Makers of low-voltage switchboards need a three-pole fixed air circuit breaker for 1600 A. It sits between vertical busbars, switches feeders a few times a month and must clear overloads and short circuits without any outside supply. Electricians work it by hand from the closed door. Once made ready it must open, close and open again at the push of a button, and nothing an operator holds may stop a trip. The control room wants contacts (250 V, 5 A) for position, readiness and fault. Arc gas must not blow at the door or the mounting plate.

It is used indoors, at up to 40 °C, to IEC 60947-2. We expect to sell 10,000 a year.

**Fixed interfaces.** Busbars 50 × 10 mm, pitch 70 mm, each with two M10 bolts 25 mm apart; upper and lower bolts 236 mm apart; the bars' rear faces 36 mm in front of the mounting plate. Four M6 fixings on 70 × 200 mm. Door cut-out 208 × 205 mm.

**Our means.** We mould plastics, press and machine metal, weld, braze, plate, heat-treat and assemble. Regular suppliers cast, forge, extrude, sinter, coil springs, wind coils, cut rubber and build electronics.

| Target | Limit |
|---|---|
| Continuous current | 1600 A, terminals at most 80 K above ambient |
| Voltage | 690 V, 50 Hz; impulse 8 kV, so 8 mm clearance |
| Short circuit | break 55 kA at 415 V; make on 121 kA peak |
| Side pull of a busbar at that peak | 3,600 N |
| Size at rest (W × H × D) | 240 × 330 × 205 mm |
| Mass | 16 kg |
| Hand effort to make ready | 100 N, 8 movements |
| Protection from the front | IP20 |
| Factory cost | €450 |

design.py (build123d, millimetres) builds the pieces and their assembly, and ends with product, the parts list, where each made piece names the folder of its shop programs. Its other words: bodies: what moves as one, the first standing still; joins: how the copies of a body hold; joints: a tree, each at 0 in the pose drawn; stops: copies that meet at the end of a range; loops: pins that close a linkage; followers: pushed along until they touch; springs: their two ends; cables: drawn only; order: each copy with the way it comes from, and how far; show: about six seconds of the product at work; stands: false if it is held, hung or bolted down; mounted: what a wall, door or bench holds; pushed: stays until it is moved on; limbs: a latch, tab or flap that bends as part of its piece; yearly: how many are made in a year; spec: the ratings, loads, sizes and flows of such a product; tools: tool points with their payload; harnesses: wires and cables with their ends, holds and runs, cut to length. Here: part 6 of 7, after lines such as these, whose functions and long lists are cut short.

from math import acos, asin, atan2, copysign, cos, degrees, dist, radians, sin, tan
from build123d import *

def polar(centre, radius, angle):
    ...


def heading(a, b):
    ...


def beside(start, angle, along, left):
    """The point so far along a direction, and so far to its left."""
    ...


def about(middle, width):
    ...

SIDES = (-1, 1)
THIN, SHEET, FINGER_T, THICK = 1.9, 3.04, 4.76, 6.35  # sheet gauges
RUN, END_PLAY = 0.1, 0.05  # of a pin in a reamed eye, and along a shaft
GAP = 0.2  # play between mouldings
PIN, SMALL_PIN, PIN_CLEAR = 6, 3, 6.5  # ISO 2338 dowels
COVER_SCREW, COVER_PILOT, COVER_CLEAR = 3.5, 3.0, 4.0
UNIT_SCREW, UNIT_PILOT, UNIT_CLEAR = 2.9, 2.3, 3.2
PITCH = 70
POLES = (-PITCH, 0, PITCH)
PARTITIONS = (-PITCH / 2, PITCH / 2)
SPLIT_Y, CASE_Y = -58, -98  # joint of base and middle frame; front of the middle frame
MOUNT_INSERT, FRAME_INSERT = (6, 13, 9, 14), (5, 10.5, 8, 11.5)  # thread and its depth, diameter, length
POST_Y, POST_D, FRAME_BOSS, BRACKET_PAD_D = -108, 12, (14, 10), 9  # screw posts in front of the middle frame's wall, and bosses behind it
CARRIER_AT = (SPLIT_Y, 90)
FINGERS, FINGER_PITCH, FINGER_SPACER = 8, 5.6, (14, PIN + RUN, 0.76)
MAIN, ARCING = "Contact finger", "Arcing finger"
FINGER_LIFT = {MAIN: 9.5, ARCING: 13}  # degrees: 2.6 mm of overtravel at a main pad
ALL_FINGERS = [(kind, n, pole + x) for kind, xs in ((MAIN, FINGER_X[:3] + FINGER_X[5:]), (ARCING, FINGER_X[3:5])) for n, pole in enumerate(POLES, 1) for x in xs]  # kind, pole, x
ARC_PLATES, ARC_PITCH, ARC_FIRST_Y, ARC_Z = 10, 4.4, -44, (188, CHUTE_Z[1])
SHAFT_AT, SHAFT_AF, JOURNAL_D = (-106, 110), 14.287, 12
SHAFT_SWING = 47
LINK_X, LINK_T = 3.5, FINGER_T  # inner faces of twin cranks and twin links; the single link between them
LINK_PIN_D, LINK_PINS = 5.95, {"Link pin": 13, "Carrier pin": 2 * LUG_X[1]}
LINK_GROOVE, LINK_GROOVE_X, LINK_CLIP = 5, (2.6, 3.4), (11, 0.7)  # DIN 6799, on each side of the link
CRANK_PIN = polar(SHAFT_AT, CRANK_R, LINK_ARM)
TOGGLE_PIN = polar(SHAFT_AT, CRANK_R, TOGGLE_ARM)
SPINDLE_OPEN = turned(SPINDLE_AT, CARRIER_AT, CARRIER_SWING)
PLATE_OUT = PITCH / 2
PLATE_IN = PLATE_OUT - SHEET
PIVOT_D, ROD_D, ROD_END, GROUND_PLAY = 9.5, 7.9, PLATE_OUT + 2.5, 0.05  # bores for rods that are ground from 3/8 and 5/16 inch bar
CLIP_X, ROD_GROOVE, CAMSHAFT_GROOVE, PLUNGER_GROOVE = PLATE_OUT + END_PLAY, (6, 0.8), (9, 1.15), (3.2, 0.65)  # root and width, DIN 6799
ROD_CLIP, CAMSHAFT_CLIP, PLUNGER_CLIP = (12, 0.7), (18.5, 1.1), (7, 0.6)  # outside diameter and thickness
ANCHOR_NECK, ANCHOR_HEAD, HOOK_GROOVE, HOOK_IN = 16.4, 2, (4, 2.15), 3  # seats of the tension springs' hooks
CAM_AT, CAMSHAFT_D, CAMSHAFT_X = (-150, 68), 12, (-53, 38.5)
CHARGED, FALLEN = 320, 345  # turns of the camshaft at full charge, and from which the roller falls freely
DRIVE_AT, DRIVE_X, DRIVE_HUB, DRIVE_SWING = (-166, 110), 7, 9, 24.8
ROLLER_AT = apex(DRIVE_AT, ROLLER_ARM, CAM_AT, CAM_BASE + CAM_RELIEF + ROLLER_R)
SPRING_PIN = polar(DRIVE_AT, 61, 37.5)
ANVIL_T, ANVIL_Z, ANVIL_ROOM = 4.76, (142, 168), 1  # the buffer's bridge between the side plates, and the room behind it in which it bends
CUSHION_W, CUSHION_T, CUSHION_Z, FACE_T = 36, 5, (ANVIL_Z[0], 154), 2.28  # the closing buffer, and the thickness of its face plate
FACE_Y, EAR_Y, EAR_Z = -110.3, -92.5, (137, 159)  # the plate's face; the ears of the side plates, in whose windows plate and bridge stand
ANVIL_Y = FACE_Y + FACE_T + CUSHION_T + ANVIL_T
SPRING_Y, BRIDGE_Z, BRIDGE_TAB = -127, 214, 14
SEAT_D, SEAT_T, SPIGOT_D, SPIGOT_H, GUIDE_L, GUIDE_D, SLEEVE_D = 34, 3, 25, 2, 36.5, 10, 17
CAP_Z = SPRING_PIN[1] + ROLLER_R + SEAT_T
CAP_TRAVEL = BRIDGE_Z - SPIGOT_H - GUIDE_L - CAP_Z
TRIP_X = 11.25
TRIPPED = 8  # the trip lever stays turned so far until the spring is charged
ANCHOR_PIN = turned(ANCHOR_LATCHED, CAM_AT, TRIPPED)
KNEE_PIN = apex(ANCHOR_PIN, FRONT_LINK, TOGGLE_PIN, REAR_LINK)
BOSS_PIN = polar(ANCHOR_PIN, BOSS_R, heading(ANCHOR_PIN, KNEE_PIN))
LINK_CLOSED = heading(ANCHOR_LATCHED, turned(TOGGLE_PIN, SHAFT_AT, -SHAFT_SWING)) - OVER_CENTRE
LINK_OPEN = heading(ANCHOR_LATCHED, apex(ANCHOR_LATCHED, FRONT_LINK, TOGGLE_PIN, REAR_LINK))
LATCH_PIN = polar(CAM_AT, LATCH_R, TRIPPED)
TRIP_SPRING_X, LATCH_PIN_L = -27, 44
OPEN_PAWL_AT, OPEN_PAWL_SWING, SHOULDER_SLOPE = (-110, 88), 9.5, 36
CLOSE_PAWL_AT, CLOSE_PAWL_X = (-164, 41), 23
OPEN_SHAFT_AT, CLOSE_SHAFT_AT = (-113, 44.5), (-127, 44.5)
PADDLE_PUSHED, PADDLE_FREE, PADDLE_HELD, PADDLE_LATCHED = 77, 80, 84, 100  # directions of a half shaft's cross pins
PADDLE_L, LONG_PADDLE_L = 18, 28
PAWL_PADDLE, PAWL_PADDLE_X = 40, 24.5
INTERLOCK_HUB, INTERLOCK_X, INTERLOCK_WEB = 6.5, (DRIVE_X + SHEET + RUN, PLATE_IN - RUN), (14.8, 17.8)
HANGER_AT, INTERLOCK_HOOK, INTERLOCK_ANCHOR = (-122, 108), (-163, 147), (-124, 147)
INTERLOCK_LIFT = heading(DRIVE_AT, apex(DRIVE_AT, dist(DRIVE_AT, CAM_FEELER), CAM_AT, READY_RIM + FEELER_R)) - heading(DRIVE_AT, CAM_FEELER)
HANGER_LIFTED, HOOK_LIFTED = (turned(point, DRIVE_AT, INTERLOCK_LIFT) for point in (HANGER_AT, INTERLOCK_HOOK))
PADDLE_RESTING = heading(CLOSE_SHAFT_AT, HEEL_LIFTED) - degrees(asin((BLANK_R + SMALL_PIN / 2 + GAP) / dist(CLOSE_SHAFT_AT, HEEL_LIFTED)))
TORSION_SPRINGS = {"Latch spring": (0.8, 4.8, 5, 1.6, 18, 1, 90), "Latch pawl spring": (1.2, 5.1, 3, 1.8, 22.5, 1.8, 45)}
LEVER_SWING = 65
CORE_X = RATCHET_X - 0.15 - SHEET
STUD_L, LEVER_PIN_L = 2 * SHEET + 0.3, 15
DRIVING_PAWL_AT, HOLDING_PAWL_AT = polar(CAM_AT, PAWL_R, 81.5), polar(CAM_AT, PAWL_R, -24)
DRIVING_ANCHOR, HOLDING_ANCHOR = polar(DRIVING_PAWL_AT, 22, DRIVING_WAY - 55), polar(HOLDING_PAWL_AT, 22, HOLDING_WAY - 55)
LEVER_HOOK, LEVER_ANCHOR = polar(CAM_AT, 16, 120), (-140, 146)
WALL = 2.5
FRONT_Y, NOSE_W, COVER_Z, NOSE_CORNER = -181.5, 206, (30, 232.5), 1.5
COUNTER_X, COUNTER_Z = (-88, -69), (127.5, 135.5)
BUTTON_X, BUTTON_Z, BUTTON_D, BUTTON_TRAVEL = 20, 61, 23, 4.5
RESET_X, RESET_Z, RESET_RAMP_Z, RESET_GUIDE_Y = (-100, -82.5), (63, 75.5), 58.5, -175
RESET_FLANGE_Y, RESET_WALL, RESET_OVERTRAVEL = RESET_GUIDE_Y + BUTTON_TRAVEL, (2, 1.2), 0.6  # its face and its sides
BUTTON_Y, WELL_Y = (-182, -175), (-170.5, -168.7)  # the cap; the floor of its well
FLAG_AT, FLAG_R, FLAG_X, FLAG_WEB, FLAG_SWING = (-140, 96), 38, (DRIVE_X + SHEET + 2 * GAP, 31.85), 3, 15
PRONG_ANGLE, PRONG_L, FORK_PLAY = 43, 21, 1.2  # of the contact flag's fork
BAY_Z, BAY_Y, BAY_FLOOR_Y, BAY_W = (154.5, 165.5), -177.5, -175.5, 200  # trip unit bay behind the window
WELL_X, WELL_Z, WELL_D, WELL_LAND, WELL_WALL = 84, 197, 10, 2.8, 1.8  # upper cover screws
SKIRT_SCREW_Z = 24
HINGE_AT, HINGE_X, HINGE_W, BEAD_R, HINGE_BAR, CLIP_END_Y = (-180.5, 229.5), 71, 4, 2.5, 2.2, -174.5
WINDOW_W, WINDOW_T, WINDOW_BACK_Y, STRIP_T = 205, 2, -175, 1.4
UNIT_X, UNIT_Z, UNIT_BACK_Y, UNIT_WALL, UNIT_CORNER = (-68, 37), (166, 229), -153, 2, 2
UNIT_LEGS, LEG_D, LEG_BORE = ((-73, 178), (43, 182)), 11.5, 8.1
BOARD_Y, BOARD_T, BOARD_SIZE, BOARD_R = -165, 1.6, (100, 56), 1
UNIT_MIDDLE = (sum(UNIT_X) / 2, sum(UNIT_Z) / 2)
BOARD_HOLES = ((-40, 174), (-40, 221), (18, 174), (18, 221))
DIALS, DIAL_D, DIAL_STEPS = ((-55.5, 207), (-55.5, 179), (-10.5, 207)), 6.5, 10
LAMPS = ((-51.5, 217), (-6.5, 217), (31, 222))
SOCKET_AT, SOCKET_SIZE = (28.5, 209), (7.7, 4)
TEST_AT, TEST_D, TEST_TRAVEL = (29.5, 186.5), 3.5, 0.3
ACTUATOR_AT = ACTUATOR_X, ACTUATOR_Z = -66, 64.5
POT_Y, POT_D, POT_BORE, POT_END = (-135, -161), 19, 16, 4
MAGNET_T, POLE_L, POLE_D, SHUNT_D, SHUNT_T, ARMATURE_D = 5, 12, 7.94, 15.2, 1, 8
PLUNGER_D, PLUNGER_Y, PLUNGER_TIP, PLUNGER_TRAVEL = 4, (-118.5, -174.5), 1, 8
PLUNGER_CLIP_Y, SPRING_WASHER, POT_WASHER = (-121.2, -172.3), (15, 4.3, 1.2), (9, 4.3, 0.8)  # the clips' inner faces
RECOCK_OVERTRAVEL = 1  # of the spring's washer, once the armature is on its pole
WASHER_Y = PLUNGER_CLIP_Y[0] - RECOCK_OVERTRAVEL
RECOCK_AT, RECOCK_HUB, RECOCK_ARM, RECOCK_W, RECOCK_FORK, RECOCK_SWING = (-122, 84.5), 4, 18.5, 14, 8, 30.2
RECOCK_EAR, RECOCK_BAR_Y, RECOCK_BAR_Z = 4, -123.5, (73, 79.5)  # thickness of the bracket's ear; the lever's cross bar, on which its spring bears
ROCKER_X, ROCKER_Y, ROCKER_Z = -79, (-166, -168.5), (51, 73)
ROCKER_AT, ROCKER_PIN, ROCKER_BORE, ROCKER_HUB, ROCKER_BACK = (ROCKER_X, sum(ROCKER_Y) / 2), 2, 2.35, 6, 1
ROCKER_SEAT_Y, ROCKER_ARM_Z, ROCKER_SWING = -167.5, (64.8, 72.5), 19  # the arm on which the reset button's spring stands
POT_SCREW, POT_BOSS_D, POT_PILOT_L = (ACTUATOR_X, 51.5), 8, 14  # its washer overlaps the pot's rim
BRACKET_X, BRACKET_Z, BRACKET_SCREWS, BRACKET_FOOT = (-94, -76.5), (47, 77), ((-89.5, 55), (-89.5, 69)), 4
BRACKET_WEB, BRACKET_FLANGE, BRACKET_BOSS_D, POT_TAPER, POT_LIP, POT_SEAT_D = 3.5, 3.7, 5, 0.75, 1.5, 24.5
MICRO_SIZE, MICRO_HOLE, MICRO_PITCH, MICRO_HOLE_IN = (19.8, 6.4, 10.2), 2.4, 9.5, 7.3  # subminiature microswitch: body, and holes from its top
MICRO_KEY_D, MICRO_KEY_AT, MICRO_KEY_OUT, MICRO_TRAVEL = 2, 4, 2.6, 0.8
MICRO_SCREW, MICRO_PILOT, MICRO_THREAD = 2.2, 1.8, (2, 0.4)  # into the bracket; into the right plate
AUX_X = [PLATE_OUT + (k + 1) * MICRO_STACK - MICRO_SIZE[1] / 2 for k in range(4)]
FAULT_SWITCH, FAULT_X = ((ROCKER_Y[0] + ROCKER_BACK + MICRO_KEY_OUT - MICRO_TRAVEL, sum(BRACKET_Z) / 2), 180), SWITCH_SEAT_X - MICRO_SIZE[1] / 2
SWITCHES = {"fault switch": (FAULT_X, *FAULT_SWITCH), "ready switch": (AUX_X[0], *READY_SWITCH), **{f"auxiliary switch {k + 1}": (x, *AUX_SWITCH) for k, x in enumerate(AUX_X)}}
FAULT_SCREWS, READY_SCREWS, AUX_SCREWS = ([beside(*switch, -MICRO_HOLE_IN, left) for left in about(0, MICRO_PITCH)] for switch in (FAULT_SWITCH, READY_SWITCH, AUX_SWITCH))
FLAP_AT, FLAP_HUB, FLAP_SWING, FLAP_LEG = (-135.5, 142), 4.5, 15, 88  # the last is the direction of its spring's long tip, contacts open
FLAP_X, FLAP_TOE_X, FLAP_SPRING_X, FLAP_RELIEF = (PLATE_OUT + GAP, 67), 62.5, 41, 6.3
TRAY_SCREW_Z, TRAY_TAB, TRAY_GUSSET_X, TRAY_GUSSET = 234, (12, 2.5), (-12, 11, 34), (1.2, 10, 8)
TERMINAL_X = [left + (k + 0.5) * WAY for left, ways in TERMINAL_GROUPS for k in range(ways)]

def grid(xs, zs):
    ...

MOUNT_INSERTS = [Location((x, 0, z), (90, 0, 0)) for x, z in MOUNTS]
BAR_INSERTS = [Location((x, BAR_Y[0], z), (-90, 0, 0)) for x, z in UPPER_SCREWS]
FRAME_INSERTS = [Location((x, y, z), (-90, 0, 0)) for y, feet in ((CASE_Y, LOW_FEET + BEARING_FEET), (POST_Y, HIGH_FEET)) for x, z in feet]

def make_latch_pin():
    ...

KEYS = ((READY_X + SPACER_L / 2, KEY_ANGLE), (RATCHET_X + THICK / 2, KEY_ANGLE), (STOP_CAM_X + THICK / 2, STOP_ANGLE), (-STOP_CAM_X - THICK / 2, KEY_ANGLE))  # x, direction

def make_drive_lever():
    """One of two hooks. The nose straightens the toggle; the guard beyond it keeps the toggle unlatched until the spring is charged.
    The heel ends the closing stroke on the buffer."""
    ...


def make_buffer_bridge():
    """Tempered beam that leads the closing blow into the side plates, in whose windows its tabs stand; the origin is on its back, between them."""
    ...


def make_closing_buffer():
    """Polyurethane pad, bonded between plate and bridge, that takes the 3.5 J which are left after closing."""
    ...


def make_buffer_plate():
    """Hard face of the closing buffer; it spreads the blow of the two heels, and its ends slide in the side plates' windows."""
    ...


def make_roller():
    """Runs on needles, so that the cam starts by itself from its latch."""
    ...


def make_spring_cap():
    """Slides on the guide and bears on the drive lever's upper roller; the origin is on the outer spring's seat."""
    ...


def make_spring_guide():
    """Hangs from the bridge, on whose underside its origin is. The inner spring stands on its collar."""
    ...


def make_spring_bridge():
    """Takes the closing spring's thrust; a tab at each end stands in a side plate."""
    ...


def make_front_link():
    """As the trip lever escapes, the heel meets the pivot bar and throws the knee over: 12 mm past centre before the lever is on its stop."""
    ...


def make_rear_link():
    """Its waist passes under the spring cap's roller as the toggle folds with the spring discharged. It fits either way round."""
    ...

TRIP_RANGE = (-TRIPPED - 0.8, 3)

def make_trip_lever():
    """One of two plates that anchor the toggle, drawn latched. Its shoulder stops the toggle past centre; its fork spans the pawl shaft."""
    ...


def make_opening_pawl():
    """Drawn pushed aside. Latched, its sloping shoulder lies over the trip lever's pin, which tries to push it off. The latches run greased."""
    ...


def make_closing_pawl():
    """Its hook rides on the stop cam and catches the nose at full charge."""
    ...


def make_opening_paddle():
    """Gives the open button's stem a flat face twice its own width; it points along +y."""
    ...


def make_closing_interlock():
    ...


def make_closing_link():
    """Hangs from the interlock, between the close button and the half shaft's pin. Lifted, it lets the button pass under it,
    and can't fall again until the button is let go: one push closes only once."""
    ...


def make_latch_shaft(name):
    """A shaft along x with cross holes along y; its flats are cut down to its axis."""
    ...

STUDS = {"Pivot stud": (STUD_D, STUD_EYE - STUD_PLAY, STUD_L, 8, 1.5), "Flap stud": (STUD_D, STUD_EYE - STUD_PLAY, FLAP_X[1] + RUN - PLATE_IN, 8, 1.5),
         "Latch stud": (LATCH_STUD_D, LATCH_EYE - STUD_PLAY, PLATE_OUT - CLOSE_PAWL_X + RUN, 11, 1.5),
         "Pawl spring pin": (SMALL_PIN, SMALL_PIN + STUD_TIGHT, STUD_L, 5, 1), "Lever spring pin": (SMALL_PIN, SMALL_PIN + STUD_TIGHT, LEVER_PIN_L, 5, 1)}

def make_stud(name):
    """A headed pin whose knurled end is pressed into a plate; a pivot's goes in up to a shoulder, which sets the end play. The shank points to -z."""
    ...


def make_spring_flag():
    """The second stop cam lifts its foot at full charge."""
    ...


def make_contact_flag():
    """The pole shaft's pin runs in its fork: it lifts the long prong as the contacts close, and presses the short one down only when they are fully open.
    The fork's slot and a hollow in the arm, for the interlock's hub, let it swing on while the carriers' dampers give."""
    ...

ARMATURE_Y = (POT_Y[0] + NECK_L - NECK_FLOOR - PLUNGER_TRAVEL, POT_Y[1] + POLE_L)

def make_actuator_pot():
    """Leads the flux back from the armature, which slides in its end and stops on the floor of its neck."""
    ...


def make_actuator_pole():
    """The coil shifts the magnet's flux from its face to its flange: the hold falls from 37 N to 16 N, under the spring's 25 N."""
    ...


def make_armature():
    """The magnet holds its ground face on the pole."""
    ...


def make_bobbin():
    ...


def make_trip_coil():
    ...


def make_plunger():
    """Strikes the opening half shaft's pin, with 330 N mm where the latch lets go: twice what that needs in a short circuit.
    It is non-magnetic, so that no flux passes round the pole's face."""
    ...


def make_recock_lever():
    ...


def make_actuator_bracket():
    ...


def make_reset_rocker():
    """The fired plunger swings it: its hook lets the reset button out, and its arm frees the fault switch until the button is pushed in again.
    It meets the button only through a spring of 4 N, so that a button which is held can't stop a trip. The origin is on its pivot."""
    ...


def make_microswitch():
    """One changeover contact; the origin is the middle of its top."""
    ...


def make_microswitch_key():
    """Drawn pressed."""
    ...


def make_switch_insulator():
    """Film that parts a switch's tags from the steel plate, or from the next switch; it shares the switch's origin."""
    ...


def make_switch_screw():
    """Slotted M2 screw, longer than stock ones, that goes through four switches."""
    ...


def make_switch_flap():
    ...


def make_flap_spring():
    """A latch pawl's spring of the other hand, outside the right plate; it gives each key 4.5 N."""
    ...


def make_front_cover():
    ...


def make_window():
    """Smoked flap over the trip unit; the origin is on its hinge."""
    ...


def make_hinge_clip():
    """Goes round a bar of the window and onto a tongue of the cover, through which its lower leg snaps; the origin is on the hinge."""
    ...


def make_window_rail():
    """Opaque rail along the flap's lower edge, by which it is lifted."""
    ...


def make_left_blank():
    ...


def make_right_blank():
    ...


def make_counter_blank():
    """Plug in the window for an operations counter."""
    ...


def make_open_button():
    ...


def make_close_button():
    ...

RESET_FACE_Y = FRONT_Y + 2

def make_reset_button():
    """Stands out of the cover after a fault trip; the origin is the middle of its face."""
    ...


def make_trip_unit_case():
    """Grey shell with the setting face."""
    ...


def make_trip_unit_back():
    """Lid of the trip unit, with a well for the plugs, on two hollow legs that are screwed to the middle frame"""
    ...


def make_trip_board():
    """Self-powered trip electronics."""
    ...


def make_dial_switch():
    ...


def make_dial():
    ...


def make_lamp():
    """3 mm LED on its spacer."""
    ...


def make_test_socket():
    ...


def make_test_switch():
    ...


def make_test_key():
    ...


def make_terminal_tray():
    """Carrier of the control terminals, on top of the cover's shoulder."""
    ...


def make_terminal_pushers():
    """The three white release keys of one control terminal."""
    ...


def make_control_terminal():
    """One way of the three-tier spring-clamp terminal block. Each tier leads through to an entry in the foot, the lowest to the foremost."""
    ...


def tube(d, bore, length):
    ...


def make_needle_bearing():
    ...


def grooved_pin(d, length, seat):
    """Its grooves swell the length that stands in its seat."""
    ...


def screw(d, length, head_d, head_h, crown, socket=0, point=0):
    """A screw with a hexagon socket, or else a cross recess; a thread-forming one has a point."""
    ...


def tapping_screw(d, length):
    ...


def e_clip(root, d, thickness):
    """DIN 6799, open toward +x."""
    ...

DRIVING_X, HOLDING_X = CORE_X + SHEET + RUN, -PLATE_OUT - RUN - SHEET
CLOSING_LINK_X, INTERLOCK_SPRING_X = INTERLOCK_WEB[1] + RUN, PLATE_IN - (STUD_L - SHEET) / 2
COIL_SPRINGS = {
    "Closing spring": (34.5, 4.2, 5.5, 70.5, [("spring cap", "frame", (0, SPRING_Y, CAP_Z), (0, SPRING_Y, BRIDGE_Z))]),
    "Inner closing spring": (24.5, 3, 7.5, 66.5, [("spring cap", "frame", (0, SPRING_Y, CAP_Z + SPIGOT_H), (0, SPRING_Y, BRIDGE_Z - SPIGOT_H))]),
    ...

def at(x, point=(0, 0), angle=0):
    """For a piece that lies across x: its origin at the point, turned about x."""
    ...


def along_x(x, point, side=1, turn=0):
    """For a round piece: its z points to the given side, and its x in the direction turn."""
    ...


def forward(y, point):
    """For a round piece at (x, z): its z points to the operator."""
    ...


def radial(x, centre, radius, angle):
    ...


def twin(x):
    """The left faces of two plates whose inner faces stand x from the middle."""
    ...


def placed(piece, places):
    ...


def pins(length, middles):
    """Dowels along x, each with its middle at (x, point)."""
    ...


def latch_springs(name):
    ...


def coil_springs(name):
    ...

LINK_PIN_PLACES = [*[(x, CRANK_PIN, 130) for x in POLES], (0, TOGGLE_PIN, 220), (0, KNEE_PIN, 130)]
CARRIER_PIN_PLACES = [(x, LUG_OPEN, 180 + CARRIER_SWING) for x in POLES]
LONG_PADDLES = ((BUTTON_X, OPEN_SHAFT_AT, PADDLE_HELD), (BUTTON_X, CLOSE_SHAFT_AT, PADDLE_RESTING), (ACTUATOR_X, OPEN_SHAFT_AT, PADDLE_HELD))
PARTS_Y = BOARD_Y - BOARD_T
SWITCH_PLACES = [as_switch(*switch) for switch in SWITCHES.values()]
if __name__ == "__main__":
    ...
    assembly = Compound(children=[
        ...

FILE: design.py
        *placed(make_stud("Pivot stud"), [along_x(CORE_X + STUD_L, DRIVING_PAWL_AT), along_x(-PLATE_IN - STUD_L, HOLDING_PAWL_AT, -1), *[along_x(side * (PLATE_OUT - STUD_L), FLAG_AT, -side) for side in SIDES], along_x(INTERLOCK_WEB[1] - SHEET + STUD_L, HANGER_LIFTED)]),  # Pivot stud
        *placed(make_stud("Pawl spring pin"), [along_x(CORE_X + STUD_L, DRIVING_ANCHOR), along_x(-PLATE_IN - STUD_L, HOLDING_ANCHOR, -1), along_x(PLATE_IN, HOOK_LIFTED), along_x(PLATE_OUT - STUD_L, INTERLOCK_ANCHOR, -1)]),  # Pawl spring pin
        along_x(CORE_X + SHEET - LEVER_PIN_L, LEVER_HOOK, -1) * make_stud("Lever spring pin"),  # Lever spring pin-1
        *coil_springs("Pawl spring"),  # Pawl spring
        *coil_springs("Lever spring"),  # Lever spring
        *placed(make_drive_lever(), [at(x, DRIVE_AT) for x in twin(DRIVE_X)]),  # Drive lever
        *pins(20, grid([0], (ROLLER_AT, SPRING_PIN))),  # Roller pin
        *placed(make_roller(), [along_x(0, p) for p in (ROLLER_AT, SPRING_PIN)]),  # Cam roller
        *placed(make_needle_bearing(), [along_x(0, p) for p in (ROLLER_AT, SPRING_PIN)]),  # Needle bearing
        at(0, (SPRING_Y, CAP_Z)) * make_spring_cap(),  # Spring cap-1
        at(0, (SPRING_Y, BRIDGE_Z)) * make_spring_guide(),  # Spring guide-1
        at(0, (SPRING_Y, BRIDGE_Z)) * make_spring_bridge(),  # Spring bridge-1
        *coil_springs("Closing spring"),  # Closing spring
        *coil_springs("Inner closing spring"),  # Inner closing spring
        at(0, (ANVIL_Y, sum(CUSHION_Z) / 2)) * make_buffer_bridge(),  # Buffer bridge-1
        at(0, (ANVIL_Y - ANVIL_T, sum(CUSHION_Z) / 2)) * make_closing_buffer(),  # Closing buffer-1
        at(0, (FACE_Y + FACE_T, sum(CUSHION_Z) / 2)) * make_buffer_plate(),  # Buffer plate-1
        *placed(make_trip_lever(), [at(x, CAM_AT, TRIPPED) for x in twin(TRIP_X)]),  # Trip lever
        *pins(28, grid([0], (ANCHOR_PIN, BOSS_PIN))),  # Toggle pin
        along_x(TRIP_SPRING_X - HOOK_IN, LATCH_PIN) * make_latch_pin(),  # Latch pin-1
        *coil_springs("Trip lever spring"),  # Trip lever spring
        *placed(make_front_link(), [at(x, ANCHOR_PIN, heading(ANCHOR_PIN, KNEE_PIN)) for x in twin(LINK_X)]),  # Front toggle link
        at(0, KNEE_PIN, heading(KNEE_PIN, TOGGLE_PIN)) * make_rear_link(),  # Rear toggle link-1
        at(0, OPEN_PAWL_AT) * make_opening_pawl(),  # Opening pawl-1
        at(0, OPEN_PAWL_AT, PAWL_PADDLE) * make_latch_shaft("Pawl shaft"),  # Pawl shaft-1
        at(0, OPEN_SHAFT_AT, PADDLE_HELD) * make_latch_shaft("Opening half shaft"),  # Opening half shaft-1
        at(-BUTTON_X, OPEN_SHAFT_AT, PADDLE_HELD) * make_opening_paddle(),  # Opening paddle-1
        at(0, CLOSE_SHAFT_AT, PADDLE_LATCHED) * make_latch_shaft("Closing half shaft"),  # Closing half shaft-1
        radial(PAWL_PADDLE_X, OPEN_PAWL_AT, -ROD_D / 2, PAWL_PADDLE) * grooved_pin(SMALL_PIN, PADDLE_L, (0, ROD_D)),  # Cross pin-1
        *placed(grooved_pin(SMALL_PIN, LONG_PADDLE_L, (0, ROD_D)), [radial(x, centre, -ROD_D / 2, angle) for x, centre, angle in LONG_PADDLES]),  # Long cross pin
        at(CLOSE_PAWL_X, CLOSE_PAWL_AT) * make_closing_pawl(),  # Closing pawl-1
        at(0, DRIVE_AT, INTERLOCK_LIFT) * make_closing_interlock(),  # Closing interlock-1
        at(CLOSING_LINK_X, HANGER_LIFTED) * make_closing_link(),  # Closing link-1
        *coil_springs("Interlock spring"),  # Interlock spring
        along_x(CLOSE_PAWL_X - RUN, CLOSE_PAWL_AT, -1) * make_stud("Latch stud"),  # Latch stud-1
        *latch_springs("Latch spring"),  # Latch spring
        *latch_springs("Latch pawl spring"),  # Latch pawl spring
        at(0, FLAG_AT) * make_spring_flag(),  # Spring flag-1
        at(0, FLAG_AT) * make_contact_flag(),  # Contact flag-1
        *placed(make_microswitch(), SWITCH_PLACES),  # Microswitch
        *placed(make_microswitch_key(), [SWITCH_PLACES[0], *[place * Pos(Z=MICRO_TRAVEL) for place in SWITCH_PLACES[1:]]]),  # Microswitch key
        *placed(make_switch_insulator(), SWITCH_PLACES[1:]),  # Switch insulator
        at(0, FLAP_AT, -FLAP_SWING) * make_switch_flap(),  # Switch flap-1
        at(PLATE_IN + PLATE_OUT, FLAP_AT, FLAP_LEG) * make_flap_spring(),  # Flap spring-1
        along_x(FLAP_X[1] + RUN, FLAP_AT) * make_stud("Flap stud"),  # Flap stud-1
        *placed(make_switch_screw(), [along_x(AUX_X[-1] + MICRO_SIZE[1] / 2, p) for p in AUX_SCREWS]),  # Switch screw
        *placed(screw(2, 10, 4, 1.6, 0.8), [along_x(AUX_X[0] + MICRO_SIZE[1] / 2, p) for p in READY_SCREWS]),  # Short switch screw
        Location() * make_actuator_bracket(),  # Actuator bracket-1
        forward(POT_Y[0], ACTUATOR_AT) * make_actuator_pot(),  # Actuator pot-1
        forward(POT_Y[1], POT_SCREW) * tube(*POT_WASHER),  # Pot washer-1
        forward(POT_Y[1] - POT_WASHER[2], POT_SCREW) * tapping_screw(COVER_SCREW, 13),  # Pot screw-1
        forward(POT_Y[0] - POT_END, ACTUATOR_AT) * make_bobbin(),  # Bobbin-1
        forward(POT_Y[0] - POT_END - 1, ACTUATOR_AT) * make_trip_coil(),  # Trip coil-1
        forward(POT_Y[1] + MAGNET_T, ACTUATOR_AT) * tube(POT_BORE - 0.06, ARMATURE_D, MAGNET_T),  # Holding magnet-1
        forward(POT_Y[1] + POLE_L, ACTUATOR_AT) * make_actuator_pole(),  # Actuator pole-1
        forward(PLUNGER_Y[0], ACTUATOR_AT) * make_plunger(),  # Plunger-1
        forward(ARMATURE_Y[0], ACTUATOR_AT) * make_armature(),  # Armature-1
        forward(WASHER_Y, ACTUATOR_AT) * tube(*SPRING_WASHER),  # Plunger washer-1
        *placed(e_clip(PLUNGER_GROOVE[0], *PLUNGER_CLIP), [forward(y, ACTUATOR_AT) for y in (PLUNGER_CLIP_Y[0] + PLUNGER_CLIP[1], PLUNGER_CLIP_Y[1])]),  # Plunger clip
        *coil_springs("Plunger spring"),  # Plunger spring
        *coil_springs("Armature spring"),  # Armature spring
        at(ACTUATOR_X, RECOCK_AT) * make_recock_lever(),  # Recock lever-1
        along_x(ACTUATOR_X - RECOCK_W / 2, RECOCK_AT) * grooved_pin(SMALL_PIN, RECOCK_W, about(RECOCK_W / 2, RECOCK_EAR)),  # Recock pin-1
        Location((*ROCKER_AT, 0)) * make_reset_rocker(),  # Reset rocker-1
        Location((*ROCKER_AT, BRACKET_Z[1]), (180, 0, 0)) * grooved_pin(ROCKER_PIN, 30, (0, BRACKET_FLANGE)),  # Rocker pin-1
        *placed(tapping_screw(MICRO_SCREW, 13), [along_x(FAULT_X - MICRO_SIZE[1] / 2, p, -1) for p in FAULT_SCREWS]),  # Microswitch screw
        Location() * make_trip_unit_case(),  # Trip unit case-1
        Location() * make_trip_unit_back(),  # Trip unit back-1
        forward(BOARD_Y, UNIT_MIDDLE) * make_trip_board(),  # Trip board-1
        *placed(make_dial_switch(), [forward(PARTS_Y, p) for p in DIALS]),  # Dial switch
        *placed(make_dial(), [forward(PARTS_Y, p) for p in DIALS[:2]]),  # Overload dial
        forward(PARTS_Y, DIALS[2]) * make_dial(),  # Short-circuit dial-1
        *placed(make_lamp(), [forward(PARTS_Y, p) for p in LAMPS]),  # Status LED
        forward(PARTS_Y, SOCKET_AT) * make_test_socket(),  # Test socket-1
        forward(PARTS_Y, TEST_AT) * make_test_switch(),  # Test switch-1
        forward(PARTS_Y, TEST_AT) * make_test_key(),  # Test key-1
        *placed(tapping_screw(UNIT_SCREW, 22), [Location((x, UNIT_BACK_Y, z), (-90, 0, 0)) for x, z in BOARD_HOLES]),  # Trip unit screw
        Location() * make_terminal_tray(),  # Terminal tray-1
        *placed(make_control_terminal(), [at(x) for x in TERMINAL_X]),  # Control terminal
        *placed(make_terminal_pushers(), [at(x) for x in TERMINAL_X]),  # Terminal pushers
        *placed(tapping_screw(COVER_SCREW, 13), [forward(y, p) for y, points in ((CASE_Y - BRACKET_FOOT, BRACKET_SCREWS), (POST_Y - WALL, UNIT_LEGS), (CASE_Y - TRAY_TAB[1], grid(PARTITIONS, [TRAY_SCREW_Z]))) for p in points]),  # Fixing screw
        Location() * make_front_cover(),  # Front cover-1
        *placed(tapping_screw(COVER_SCREW, 13), [forward(y - WALL, (side * x, z)) for x, y, z in ((WELL_X, POST_Y, WELL_Z), (PITCH / 2, CASE_Y, SKIRT_SCREW_Z)) for side in SIDES]),  # Cover screw
        at(-BUTTON_X, (BUTTON_Y[0], BUTTON_Z)) * make_open_button(),  # Open button-1
        at(BUTTON_X, (BUTTON_Y[0], BUTTON_Z)) * make_close_button(),  # Close button-1
        *coil_springs("Button spring"),  # Button spring
        at(sum(RESET_X) / 2, (RESET_FACE_Y, sum(RESET_Z) / 2)) * make_reset_button(),  # Reset button-1
        *coil_springs("Reset spring"),  # Reset spring
        at(sum(COUNTER_X) / 2, (FRONT_Y + WALL, sum(COUNTER_Z) / 2)) * make_counter_blank(),  # Counter blank-1
        at(-WELL_X, (BAY_FLOOR_Y, WELL_Z)) * make_left_blank(),  # Left bay blank-1
        at(WELL_X, (BAY_FLOOR_Y, WELL_Z)) * make_right_blank(),  # Right bay blank-1
        at(0, HINGE_AT) * make_window(),  # Window-1
        *placed(make_hinge_clip(), [at(x, HINGE_AT) for x in about(0, 2 * HINGE_X)]),  # Hinge clip
        at(0, (HINGE_AT[0] - BEAD_R + STRIP_T, BAY_Z[0])) * make_window_rail(),  # Window rail-1
    ])


# ---- Product
def copies(name, *numbers):
    return [f"{name}-{n}" for n in numbers]


def every(name, count):
    return copies(name, *range(1, count + 1))


def of_pole(name, count, pole):
    return copies(name, *range(count * (pole - 1) + 1, count * pole + 1))


def joined(firsts, seconds, how):
    return [[a, b, how] for a in firsts for b in seconds]


def made(material, finish, *names):
    return {name: {"folder": name.lower().replace(" ", "_"), "material": material, "finish": finish} for name in names}


def bought(what, material, finish, grams, **more):
    return {"bought": what, "material": material, "finish": finish, "grams": grams, **more}


def tapped(d, pitch, start, end):
    return {"male": False, "d": d, "pitch": pitch, "from": start, "to": end}


def hinge(body, on, point, x=0, **more):
    return {"name": body, "type": "hinge", "on": on, "moves": body, "at": [x, *point], "axis": [1, 0, 0], **more}


def slide(body, on, point, axis, **more):
    return {"name": body, "type": "slide", "on": on, "moves": body, "at": point, "axis": axis, **more}


def put(names, way=None, travel=60):
    names = [names] if isinstance(names, str) else names
    return {"put": names, "from": way, "travel": travel} if way else {"put": names}


def in_place(names, how):
    return put(names) | {"in_place": how}


def group(name, *steps):
    return {"group": name, "steps": list(steps)}


def toward(angle):
    return [0, *polar((0, 0), 1, angle)]


def across_spring(name, side):
    """The way, square to its axis, from which a tension spring is hooked on."""
    *_, a, b = COIL_SPRINGS[name][-1][0]
    return toward(heading(a[1:], b[1:]) + 90 * side)


def clipped(pin):
    """Pushes on the two clips of a link's pin, given by its number."""
    *_, way = (LINK_PIN_PLACES + CARRIER_PIN_PLACES)[pin - 1]
    return put(of_pole("Link clip", 2, pin), toward(way), LINK_CLIP[0])


def toggle_pose(link_angle):
    return {"trip lever": -TRIPPED, "toggle": round(link_angle + TRIPPED - heading(ANCHOR_PIN, KNEE_PIN), 2)}


FRONT, REAR, LEFT, RIGHT, ABOVE, BELOW = [0, -1, 0], [0, 1, 0], [-1, 0, 0], [1, 0, 0], [0, 0, 1], [0, 0, -1]
NUMBERS = (1, 2, 3)
BLUE_GREY, BEIGE, GREY = "#8b9db0 plastic", "#d2c9c4 plastic", "#8a8d90 plastic"
DIAL_COPIES = (*every("Overload dial", 2), "Short-circuit dial-1")
MAIN_COUNT = sum(kind == MAIN for kind, *_ in ALL_FINGERS)
# Each finger's number and pole, its copy, and the pairs of pads that it closes
FINGER_COPIES = [(k, n, f"{kind}-{k - MAIN_COUNT * (kind == ARCING)}", {f"Finger pad-{k}": f"Fixed contact pad-{n}"} | ({f"Arcing tip-{k - MAIN_COUNT}": f"Arcing pad-{n}"} if kind == ARCING else {}))
                 for k, (kind, n, _) in enumerate(ALL_FINGERS, 1)]
DIAL_SWITCH, TEST_SWITCH = "rotary coded switch, 10 positions with detent, 24 V", "tactile switch 6 x 6, 12 V 50 mA"
CONTROL_TERMINAL = "three-tier feed-through spring-clamp terminal 2.5 mm2, 400 V 10 A"
MICROSWITCH = "subminiature microswitch, changeover 250 V 5 A"

PIECES = {
    **made("SMC", BEIGE, "Base", "Middle frame"),
    **made("SMC", "#4a4038 plastic", "Finger carrier", "Carrier hood"),
    **made("BMC", "#3a3a3d plastic", "Nut holder", "Filter frame", "Diffuser"),
    **made("stainless steel 304", "stainless steel", "Metal filter", "Finger spindle", "Hood pin", "Finger spacer"),
    **made("rubber PU", "#b8792e rubber", "Closing buffer", "Carrier damper"),
    **made("PC V0", BEIGE, "Right side panel", "Left side panel", "Duct cover"),
    **made("PC V0", BLUE_GREY, "Front cover", "Window rail", "Terminal tray", "Reset button"),

    **made("PC V0", GREY, "Trip unit case", "Trip unit back", "Left bay blank", "Right bay blank", "Counter blank", "Hinge clip"),
    **made("PC V0", "clear", "Window"),
    **made("PC V0", "#dd3c42 plastic", "Open button"),
    **made("PC V0", "#2a8232 plastic", "Close button", "Contact flag"),
    **made("PC V0", "white plastic", "Spring flag"),
    **made("PA6-GF30 V0", "#403e3e plastic", "Lever grip", "Actuator bracket", "Reset rocker", "Recock lever", "Bobbin"),
    **made("PA6-GF30 V0", "#d8d2bc plastic", "Closing interlock", "Switch flap"),
    **made("PET", "white plastic", "Switch insulator"),
    **made("copper ETP", "silver", "Upper terminal", "Lower terminal", MAIN, ARCING),
    **made("silver contact AgNi", "silver", "Finger pad"),
    **made("silver contact AgSnO2", "silver", "Fixed contact pad"),
    **made("tungsten-copper contact", "copper", "Arcing tip", "Arcing pad"),
    **made("PBT-GF30 V0", "black plastic", "Sensor housing", "Measuring former", "Sensor spool"),
    **made("nickel-iron strip", "steel", "Sensor core", "Sensor yoke"),
    **made("cast polyurethane", "#2a2622 plastic", "Sensor potting"),
    **made("copper winding", "copper", "Trip coil", "Measuring coil", "Supply winding"),
    **made("SMC", "#a03038 plastic", "Chute cheek"),
    **made("steel DC01", "zinc steel", "Arc plate", "Arc horn"),
    **made("steel DC01", "nickel", "Arc runner"),
    **made("structural steel S355", "zinc steel", "Left side plate", "Right side plate", "Spring bridge", "Charging lever", "Pole shaft", "Crank", "Opening spring pin", "Closing link",
           "Opening paddle", "Recock crank", "Lever hub"),
    **made("steel C45", "zinc steel", "Pole link", "Front toggle link", "Rear toggle link"),
    **made("steel C45", "blackened steel", "Key"),
    **made("mild steel S235", "zinc steel", "Spring anchor", "Lever spacer"),
    **made("case-hardening steel 16MnCr5", "blackened steel", "Charging cam", "Ratchet pawl", "Drive lever", "Trip lever", "Opening pawl", "Closing pawl",
           "Opening half shaft", "Closing half shaft", "Pawl shaft", "Latch pin", "Spring cap", "Buffer plate", *LINK_PINS),
    **made("bearing steel 100Cr6", "blackened steel", "Cam roller"),
    **made("alloy steel 42CrMo4", "blackened steel", "Camshaft", "Pivot bar", "Buffer bridge"),
    **made("free-cutting steel 11SMnPb30", "zinc steel", "Pillar", "Actuator pot", "Actuator pole", "Armature"),
    **made("stainless steel 316", "stainless steel", "Plunger"),
    **made("cold-heading steel C10C", "zinc steel", *STUDS, "Lever stop pin", "Spring guide", "Switch screw"),
    **made("sintered bronze", "bronze", "Shaft bearing", "Camshaft bush"),
    **made("sintered steel", "blackened steel", "Ready cam", "Overrun dog", "Stop cam", "Ratchet wheel"),
    **made("spring steel", "spring steel", "Flap spring", *TORSION_SPRINGS, *COIL_SPRINGS),
    **made("FR4", "green plastic", "Trip board"),
    **{name: {"bought": what, "finish": "steel" if what.startswith("ISO2338") else "zinc steel"} for what, names in {
        "TAPPING 4.8x32": ["Terminal screw"], "ISO4762 M5x40": ["Case screw"], "ISO7089 M5": ["Case washer"], "ISO4032 M5": ["Case nut"],
        "ISO4762 M5x16": ["Bearing screw", "Bar screw"], "ISO4762 M4x90": ["Outer screw"], "ISO4762 M5x12": ["Mechanism screw"], "ISO4762 M8x40": ["Braid bolt"], "ISO4032 M8": ["Braid nut"],
        "TAPPING 3.5x13": ["Fixing screw", "Cover screw", "Pot screw", "Loom clip screw"], "TAPPING 2.9x22": ["Trip unit screw"], "TAPPING 2.2x13": ["Microswitch screw"],
        "ISO4762 M10x40": ["Terminal bolt"], "ISO4032 M10": ["Terminal nut"], "ISO7380 M4x10": ["Pillar screw"], "ISO7380 M4x12": ["Earth screw"], "ISO4032 M4": ["Earth nut", "Outer nut"],
        "ISO7045 M2x10": ["Short switch screw"], "ISO7089 M4": ["Pot washer", "Loom clip washer"], "RIVET 3x5": ["Grip rivet"],
        "DIN6799 3.2": ["Plunger clip"], "DIN6799 5": ["Link clip"], "DIN6799 6": ["Shaft clip"], "DIN6799 9": ["Camshaft clip"], "ISO2338 6x8": ["Buffer pin"]}.items() for name in names},
    **{name: bought(f"knurled blind moulding insert M{d} x {length}", "brass C360", "brass", grams, threads=[tapped(d, pitch, [0, 0, 0], [0, 0, depth])])
       for name, (d, depth, _, length), pitch, grams in (("Mounting insert", MOUNT_INSERT, 1, 3.9), ("Frame insert", FRAME_INSERT, 0.8, 2.7), ("Bar insert", FRAME_INSERT, 0.8, 2.7))},
    "Filter screen": bought("wire mesh pack 50.6 x 28 x 1", "stainless steel 304", "stainless steel", 3.4),
    "Outer washer": bought("small washer ISO 7092 4", "mild steel S235", "zinc steel", 0.14),
    "Outer sleeve": bought("insulating tube 4.1 x 5 x 40", "PTFE", "white plastic", 0.55),
    "Bar washer": bought("conical washer DIN 6796 5", "spring steel", "zinc steel", 0.7),
    "Lead bush": bought("cable bush 2.5 x 5 with a flange of 15", "silicone", "black rubber", 0.45),
    "Terminal washer": bought("conical contact washer 10.5 x 20 x 2", "spring steel", "zinc steel", 3.6),
    "Terminal sleeve": bought("spacer sleeve 10.5 x 16 x 10", "mild steel S235", "zinc steel", 9),
    "Braid washer": bought("conical washer DIN 6796 8", "spring steel", "zinc steel", 3.1),
    "Braid": bought("pressed and silvered end of a set of 128 copper braids of 4 mm2", "copper ETP", "copper", 100),  # the loose braids, of 0.05 wire, are among the cables and weigh 200 g more
    "Loom clip": bought("P-clip 6 x 9.5, heat-stabilised", "PA6 V0", "black plastic", 0.6),
    "Tie mount": bought("push-in stand-off tie mount 12 high, for a hole of 4.5, heat-stabilised", "PA6 V0", "black plastic", 0.5),
    "Earth washer": bought("serrated lock washer DIN 6798 A 4.3", "spring steel", "zinc steel", 0.15),
    "Earth lug": bought("crimp ring terminal DIN 46234 4-2.5", "copper ETP", "tin", 0.7),
    "Needle bearing": bought("drawn cup needle roller bearing HK 0609, 6 x 10 x 9", "bearing steel 100Cr6", "steel", 2.5),
    **{name: bought(f"hardened dowel pin ISO 8734 6 x {length}", "bearing steel 100Cr6", "steel", grams)
       for name, length, grams in (("Roller pin", 20, 4.4), ("Toggle pin", 28, 6.2))},
    "Camshaft spacer": bought("plain sintered bush 12 x 20 x 8", "sintered bronze", "bronze", 10.8),  # its rim also guides the open button's stem
    "Rocker pin": bought("grooved pin ISO 8745 2 x 30", "steel C45", "zinc steel", 0.7),
    "Recock pin": bought("grooved pin ISO 8742 3 x 14", "steel C45", "zinc steel", 0.8),
    "Plunger washer": bought("mudguard washer 4.3 x 15 x 1.2", "stainless steel 304", "stainless steel", 1.5),
    "Cross pin": bought("grooved pin ISO 8745 3 x 18", "steel C45", "zinc steel", 1),
    "Long cross pin": bought("grooved pin ISO 8745 3 x 28", "steel C45", "zinc steel", 1.5),
    "Long key": bought("parallel key DIN 6885 A 4 x 4 x 22", "steel C45", "steel", 2.6),
    "Opening buffer": bought("buffer ring 6 x 14 x 4.4", "rubber PU", "black rubber", 0.7),
    "Holding magnet": bought("bonded ring magnet 16 x 8 x 5, 0.68 T, radially magnetised", "magnet NdFeB", "black paint", 4.5),
    "Microswitch": bought(MICROSWITCH, "PBT-GF30 V0", "black plastic", 1.6),
    "Microswitch key": bought(MICROSWITCH, "PBT-GF30 V0", "red plastic", 0.02),
    "Control terminal": bought(CONTROL_TERMINAL, "PA6 V0", "#74869b plastic", 10, inside="black plastic"),
    "Terminal pushers": bought(CONTROL_TERMINAL, "PA6 V0", "white plastic", 0.4),
    "Dial switch": bought(DIAL_SWITCH, "PBT-GF30 V0", "black plastic", 0.7),
    "Overload dial": bought(DIAL_SWITCH, "PA6", "#4f7a72 plastic", 0.3),
    "Short-circuit dial": bought(DIAL_SWITCH, "PA6", "#4c4c50 plastic", 0.3),
    "Status LED": bought("LED 3 mm on spacer, 2 V 2 mA", "PC", "white plastic", 0.2),
    "Test socket": bought("upright mini USB socket", "brass C260", "nickel", 1),
    "Test switch": bought(TEST_SWITCH, "PBT-GF30 V0", "black plastic", 0.3),
    "Test key": bought(TEST_SWITCH, "PA6", "#b0b2b4 plastic", 0.1),
}
PIECES["Latch spring"]["flexible"] = True
PIECES["Spring anchor"]["set"] = PIECES["Lever stop pin"]["set"] = PIECES["Arc plate"]["set"] = PIECES["Arc horn"]["set"] = True

JOINS = [
    *joined(every("Mounting insert", len(MOUNT_INSERTS)) + every("Bar insert", len(BAR_INSERTS)), ["Base-1"], "overmould"),
    *joined(every("Frame insert", len(FRAME_INSERTS)), ["Middle frame-1"], "overmould"),
    *joined(["Left side panel-1", "Right side panel-1"], ["Base-1", "Middle frame-1"], "press"),
    *[[pad, blade, "solder"] for *_, blade, pads in FINGER_COPIES for pad in pads],  # resistance-brazed, as are the fixed pads, the runners and the braids
    *[join for n in NUMBERS for join in (
        *joined([f"Fixed contact pad-{n}", f"Arcing pad-{n}", f"Arc runner-{n}"], [f"Upper terminal-{n}"], "solder"),
        [f"Lead bush-{n}", f"Sensor housing-{n}", "press"],
        [f"Measuring coil-{n}", f"Measuring former-{n}", "glue"],  # varnished, as are the other windings
        *[[winding, spool, "glue"] for winding, spool in zip(of_pole("Supply winding", 2, n), of_pole("Sensor spool", 2, n))],
        *joined([f"Sensor housing-{n}", f"Measuring coil-{n}", f"Sensor core-{n}", f"Sensor yoke-{n}", *of_pole("Supply winding", 2, n)], [f"Sensor potting-{n}"], "glue"),
        *joined([*of_pole("Arc plate", ARC_PLATES, n), f"Arc horn-{n}"], of_pole("Chute cheek", 2, n), "stake"))],
    *joined(every("Carrier damper", 6), ["Middle frame-1"], "glue"),
    *joined(["Closing buffer-1"], ["Buffer bridge-1", "Buffer plate-1"], "glue"),
    ["Duct cover-1", "Middle frame-1", "press"],
    ["Tie mount-1", "Right side plate-1", "snap"],
    *joined([*every("Crank", 6), "Recock crank-1"], ["Pole shaft-1"], "weld"),
    ["Opening spring pin-1", "Crank-6", "weld"],
    *joined(["Toggle pin-2"], every("Front toggle link", 2), "press"),
    *joined(["Toggle pin-1", "Latch pin-1"], every("Trip lever", 2), "press"),
    *joined(every("Roller pin", 2), every("Drive lever", 2), "press"),
    *[[f"Needle bearing-{n}", f"Cam roller-{n}", "press"] for n in (1, 2)],
    *joined(["Spring guide-1", "Left side plate-1", "Right side plate-1"], ["Spring bridge-1"], "press"),
    *joined(["Camshaft bush-1", "Pivot stud-2", "Pivot stud-3", "Pawl spring pin-2"], ["Left side plate-1"], "press"),
    *joined(["Spring anchor-2", "Lever stop pin-1"], ["Left side plate-1"], "stake"),
    ["Spring anchor-1", "Right side plate-1", "stake"],
    *joined(["Camshaft bush-2", "Buffer pin-1", "Pivot stud-4", "Latch stud-1", "Flap stud-1", "Pawl spring pin-4"], ["Right side plate-1"], "press"),
    *joined(["Pivot stud-5", "Pawl spring pin-3"], ["Closing interlock-1"], "press"),
    ["Opening buffer-1", "Buffer pin-1", "press"],
    ["Lever hub-1", "Charging lever-1", "weld"],
    *joined(["Pivot stud-1", "Pawl spring pin-1", "Lever spring pin-1"], ["Charging lever-1"], "press"),
    *joined(["Opening pawl-1", "Cross pin-1"], ["Pawl shaft-1"], "press"),
    *joined(["Opening paddle-1", *copies("Long cross pin", 1, 3)], ["Opening half shaft-1"], "press"),
    ["Long cross pin-2", "Closing half shaft-1", "press"],
    *joined(["Actuator pot-1", "Rocker pin-1", "Recock pin-1"], ["Actuator bracket-1"], "press"),
    *joined(["Holding magnet-1"], ["Actuator pot-1", "Actuator pole-1"], "glue"),
    ["Armature-1", "Plunger-1", "press"],
    ["Trip coil-1", "Bobbin-1", "glue"],
    *joined([*every("Dial switch", 3), *every("Status LED", 3), "Test socket-1", "Test switch-1"], ["Trip board-1"], "solder"),
    *joined(every("Control terminal", len(TERMINAL_X)), ["Terminal tray-1"], "snap"),
    *joined(["Left bay blank-1", "Right bay blank-1"], ["Front cover-1"], "press"),
    *joined(every("Hinge clip", 2), ["Front cover-1"], "snap"),
    ["Counter blank-1", "Front cover-1", "weld"],  # ultrasonic
    ["Window rail-1", "Window-1", "weld"],  # ultrasonic
]

BODIES = {
    "frame": ["Base-1"],
    "charging lever": ["Charging lever-1", "Lever hub-1", "Lever grip-1", *every("Grip rivet", 2), "Pivot stud-1", "Pawl spring pin-1", "Lever spring pin-1"],
    "driving pawl": ["Ratchet pawl-1"],
    "holding pawl": ["Ratchet pawl-2"],
    "camshaft": ["Camshaft-1", *every("Key", len(KEYS)), "Long key-1", "Charging cam-1", *every("Overrun dog", 2), *every("Stop cam", 2), "Ready cam-1", "Ratchet wheel-1",
                 *every("Camshaft clip", 2), "Camshaft spacer-1"],
    "drive lever": [*every("Drive lever", 2), *every("Roller pin", 2), *every("Cam roller", 2), *every("Needle bearing", 2)],
    "spring cap": ["Spring cap-1", "Closing spring-1", "Inner closing spring-1"],
    "trip lever": [*every("Trip lever", 2), "Toggle pin-1", "Latch pin-1"],
    "toggle": [*every("Front toggle link", 2), "Toggle pin-2", "Link pin-5", *of_pole("Link clip", 2, 5)],
    "rear link": ["Rear toggle link-1"],
    "pole shaft": ["Pole shaft-1", *every("Crank", 6), "Recock crank-1", *every("Link pin", 4), *every("Link clip", 8), "Opening spring pin-1"],
    **{f"pole link {n}": [f"Pole link-{n}"] for n in NUMBERS},
    **{f"carrier {n}": [f"Finger carrier-{n}", f"Finger spindle-{n}", f"Carrier hood-{n}", f"Hood pin-{n}", *of_pole("Finger spacer", FINGERS - 1, n), f"Carrier pin-{n}",
                        *of_pole("Link clip", 2, 5 + n)] for n in NUMBERS},
    **{f"finger {k}": [blade, *pads] for k, _, blade, pads in FINGER_COPIES},
    "opening pawl": ["Opening pawl-1", "Pawl shaft-1", "Cross pin-1", *copies("Shaft clip", 3, 4)],
    "opening half shaft": ["Opening half shaft-1", "Opening paddle-1", *copies("Long cross pin", 1, 3), *copies("Shaft clip", 5, 6)],
    "closing pawl": ["Closing pawl-1"],
    "closing interlock": ["Closing interlock-1", "Pivot stud-5", "Pawl spring pin-3"],
    "closing link": ["Closing link-1"],
    "closing half shaft": ["Closing half shaft-1", "Long cross pin-2", *copies("Shaft clip", 7, 8)],
    "open button": ["Open button-1"],
    "close button": ["Close button-1"],
    "spring flag": ["Spring flag-1"],
    "contact flag": ["Contact flag-1"],
    "switch flap": ["Switch flap-1"],
    "plunger": ["Plunger-1", "Armature-1", *every("Plunger clip", 2)],
    "spring washer": ["Plunger washer-1"],
    "recock lever": ["Recock lever-1"],
    "reset rocker": ["Reset rocker-1"],
    "reset button": ["Reset button-1"],
    **{name: [f"Microswitch key-{n}"] for n, name in enumerate(SWITCHES, 1)},
    "test key": ["Test key-1"],
    "window": ["Window-1", "Window rail-1"],
    **{f"dial {n}": [dial] for n, dial in zip(NUMBERS, DIAL_COPIES)},
}

READY = {"camshaft": CHARGED, "trip lever": -TRIPPED, "opening half shaft": PADDLE_LATCHED - PADDLE_HELD}  # to close
JOINTS = [
    hinge("charging lever", "frame", CAM_AT, CORE_X + SHEET / 2, range=[0, LEVER_SWING]),
    hinge("driving pawl", "charging lever", DRIVING_PAWL_AT, DRIVING_X + SHEET / 2, range=[-15, 5]),
    hinge("holding pawl", "frame", HOLDING_PAWL_AT, HOLDING_X + SHEET / 2, range=[-15, 5]),
    hinge("camshaft", "frame", CAM_AT, after={"closing half shaft": PADDLE_PUSHED - PADDLE_RESTING}),
    hinge("drive lever", "frame", DRIVE_AT, range=[0, DRIVE_SWING]),
    slide("spring cap", "frame", [0, SPRING_Y, CAP_Z + GUIDE_L], ABOVE, range=[0, CAP_TRAVEL]),
    hinge("trip lever", "frame", CAM_AT, range=TRIP_RANGE, after={"camshaft": CHARGED, "pole shaft": 0}),
    hinge("toggle", "trip lever", ANCHOR_PIN, range=[toggle_pose(angle)["toggle"] for angle in (LINK_CLOSED, LINK_OPEN)], after=READY),
    hinge("rear link", "toggle", KNEE_PIN),
    hinge("pole shaft", "frame", SHAFT_AT, range=[-SHAFT_SWING - 0.55, 0], after=READY),
    *[joint for n, x in zip(NUMBERS, POLES) for joint in (
        hinge(f"pole link {n}", "pole shaft", CRANK_PIN, x),
        hinge(f"carrier {n}", "frame", CARRIER_AT, x))],
    *[hinge(f"finger {k}", f"carrier {n}", SPINDLE_OPEN, x, range=[0, FINGER_LIFT[kind] + 1]) for k, (kind, n, x) in enumerate(ALL_FINGERS, 1)],
    hinge("opening pawl", "frame", OPEN_PAWL_AT, range=[-2, OPEN_PAWL_SWING]),
    hinge("opening half shaft", "frame", OPEN_SHAFT_AT, range=[PADDLE_PUSHED - PADDLE_HELD, PADDLE_LATCHED - PADDLE_HELD]),
    hinge("closing pawl", "frame", CLOSE_PAWL_AT, CLOSE_PAWL_X + SHEET / 2, range=[-12, 0]),
    hinge("closing half shaft", "frame", CLOSE_SHAFT_AT, range=[PADDLE_PUSHED - 1 - PADDLE_RESTING, PADDLE_LATCHED + 1 - PADDLE_RESTING]),
    hinge("closing interlock", "frame", DRIVE_AT, sum(INTERLOCK_X) / 2, range=[-INTERLOCK_LIFT, 3.5]),
    hinge("closing link", "closing interlock", HANGER_LIFTED, CLOSING_LINK_X + SHEET / 2, range=[-3.5, INTERLOCK_LIFT + 5]),
    slide("open button", "frame", [-BUTTON_X, BUTTON_Y[0], BUTTON_Z], REAR, range=[0, BUTTON_TRAVEL]),
    slide("close button", "frame", [BUTTON_X, BUTTON_Y[0], BUTTON_Z], REAR, range=[0, BUTTON_TRAVEL]),
    hinge("spring flag", "frame", FLAG_AT, FLAG_WEB / 2 - FLAG_X[1], range=[-FLAG_SWING - 3, 0]),
    hinge("contact flag", "frame", FLAG_AT, FLAG_X[1] - FLAG_WEB / 2, range=[-FORK_PLAY, FLAG_SWING], holds_by="load"),  # a pointer: it hangs on the pin in its fork, and falls to its stop
    hinge("switch flap", "frame", FLAP_AT, sum(FLAP_X) / 2, range=[0, FLAP_SWING]),
    slide("plunger", "frame", [ACTUATOR_X, POT_Y[0], ACTUATOR_Z], REAR, range=[0, PLUNGER_TRAVEL]),
    slide("spring washer", "plunger", [ACTUATOR_X, WASHER_Y, ACTUATOR_Z], REAR, range=[-PLUNGER_TRAVEL, RECOCK_OVERTRAVEL]),
    hinge("recock lever", "frame", RECOCK_AT, ACTUATOR_X, range=[0, RECOCK_SWING]),
    {"name": "reset rocker", "type": "hinge", "on": "frame", "moves": "reset rocker", "at": [ROCKER_X, sum(ROCKER_Y) / 2, sum(ROCKER_Z) / 2], "axis": ABOVE, "range": [0, ROCKER_SWING]},
    slide("reset button", "frame", [sum(RESET_X) / 2, RESET_FACE_Y, sum(RESET_Z) / 2], FRONT, range=[-RESET_OVERTRAVEL, BUTTON_TRAVEL]),
    *[slide(name, "frame", [x, *beside(top, way, 0, -MICRO_KEY_AT)], toward(way), range=[0, MICRO_TRAVEL] if name == "fault switch" else [-MICRO_TRAVEL - GAP, 0])
      for name, (x, top, way) in SWITCHES.items()],
    slide("test key", "frame", [TEST_AT[0], PARTS_Y, TEST_AT[1]], REAR, range=[0, TEST_TRAVEL]),
    hinge("window", "frame", HINGE_AT, range=[-180, 0], holds_by="hand"),
    *[{"name": f"dial {n}", "type": "hinge", "on": "frame", "moves": f"dial {n}", "at": [x, PARTS_Y, z], "axis": REAR, "holds_by": [dial, f"Dial switch-{n}"]}
      for n, (x, z), dial in zip(NUMBERS, DIALS, DIAL_COPIES)],
]

ORDER = [
    put("Base-1"),
    put(every("Mounting insert", len(MOUNT_INSERTS)), REAR),
    put(every("Bar insert", len(BAR_INSERTS)), FRONT),
    put(every("Nut holder", 6), FRONT, 80),
    put([*every("Terminal nut", 12), *every("Braid nut", 6)], FRONT),
    *[step for n in NUMBERS for step in (
        group(f"fixed contact {n}", put(f"Upper terminal-{n}"), put([f"Fixed contact pad-{n}", f"Arcing pad-{n}", f"Arc runner-{n}"], FRONT)),
        put(f"@fixed contact {n}", FRONT),
        group(f"measuring coil {n}", put(f"Measuring former-{n}"), in_place(f"Measuring coil-{n}", "wound")),
        *[group(f"supply coil {k}", put(f"Sensor spool-{k}"), in_place(f"Supply winding-{k}", "wound")) for k in (2 * n - 1, 2 * n)],
        group(f"transformer {n}", put(f"Sensor core-{n}"), put([f"@supply coil {2 * n - 1}", f"@supply coil {2 * n}"], RIGHT), put(f"Sensor yoke-{n}", RIGHT)),
        group(f"sensor {n}", put(f"Sensor housing-{n}"), put(f"@measuring coil {n}", ABOVE), put(f"@transformer {n}", ABOVE), put(f"Lead bush-{n}", FRONT),
              in_place(f"Sensor potting-{n}", "poured")),
        group(f"lower bar {n}", put(f"Lower terminal-{n}"), put(f"@sensor {n}", ABOVE, 70)),
        put(f"@lower bar {n}", FRONT, 70))],
    put(every("Bar washer", 6), FRONT),
    put([*every("Bar screw", 6), *every("Terminal screw", 3)], FRONT, 70),
    *[group(f"finger {k}", put(blade), put(list(pads), REAR)) for k, _, blade, pads in FINGER_COPIES],
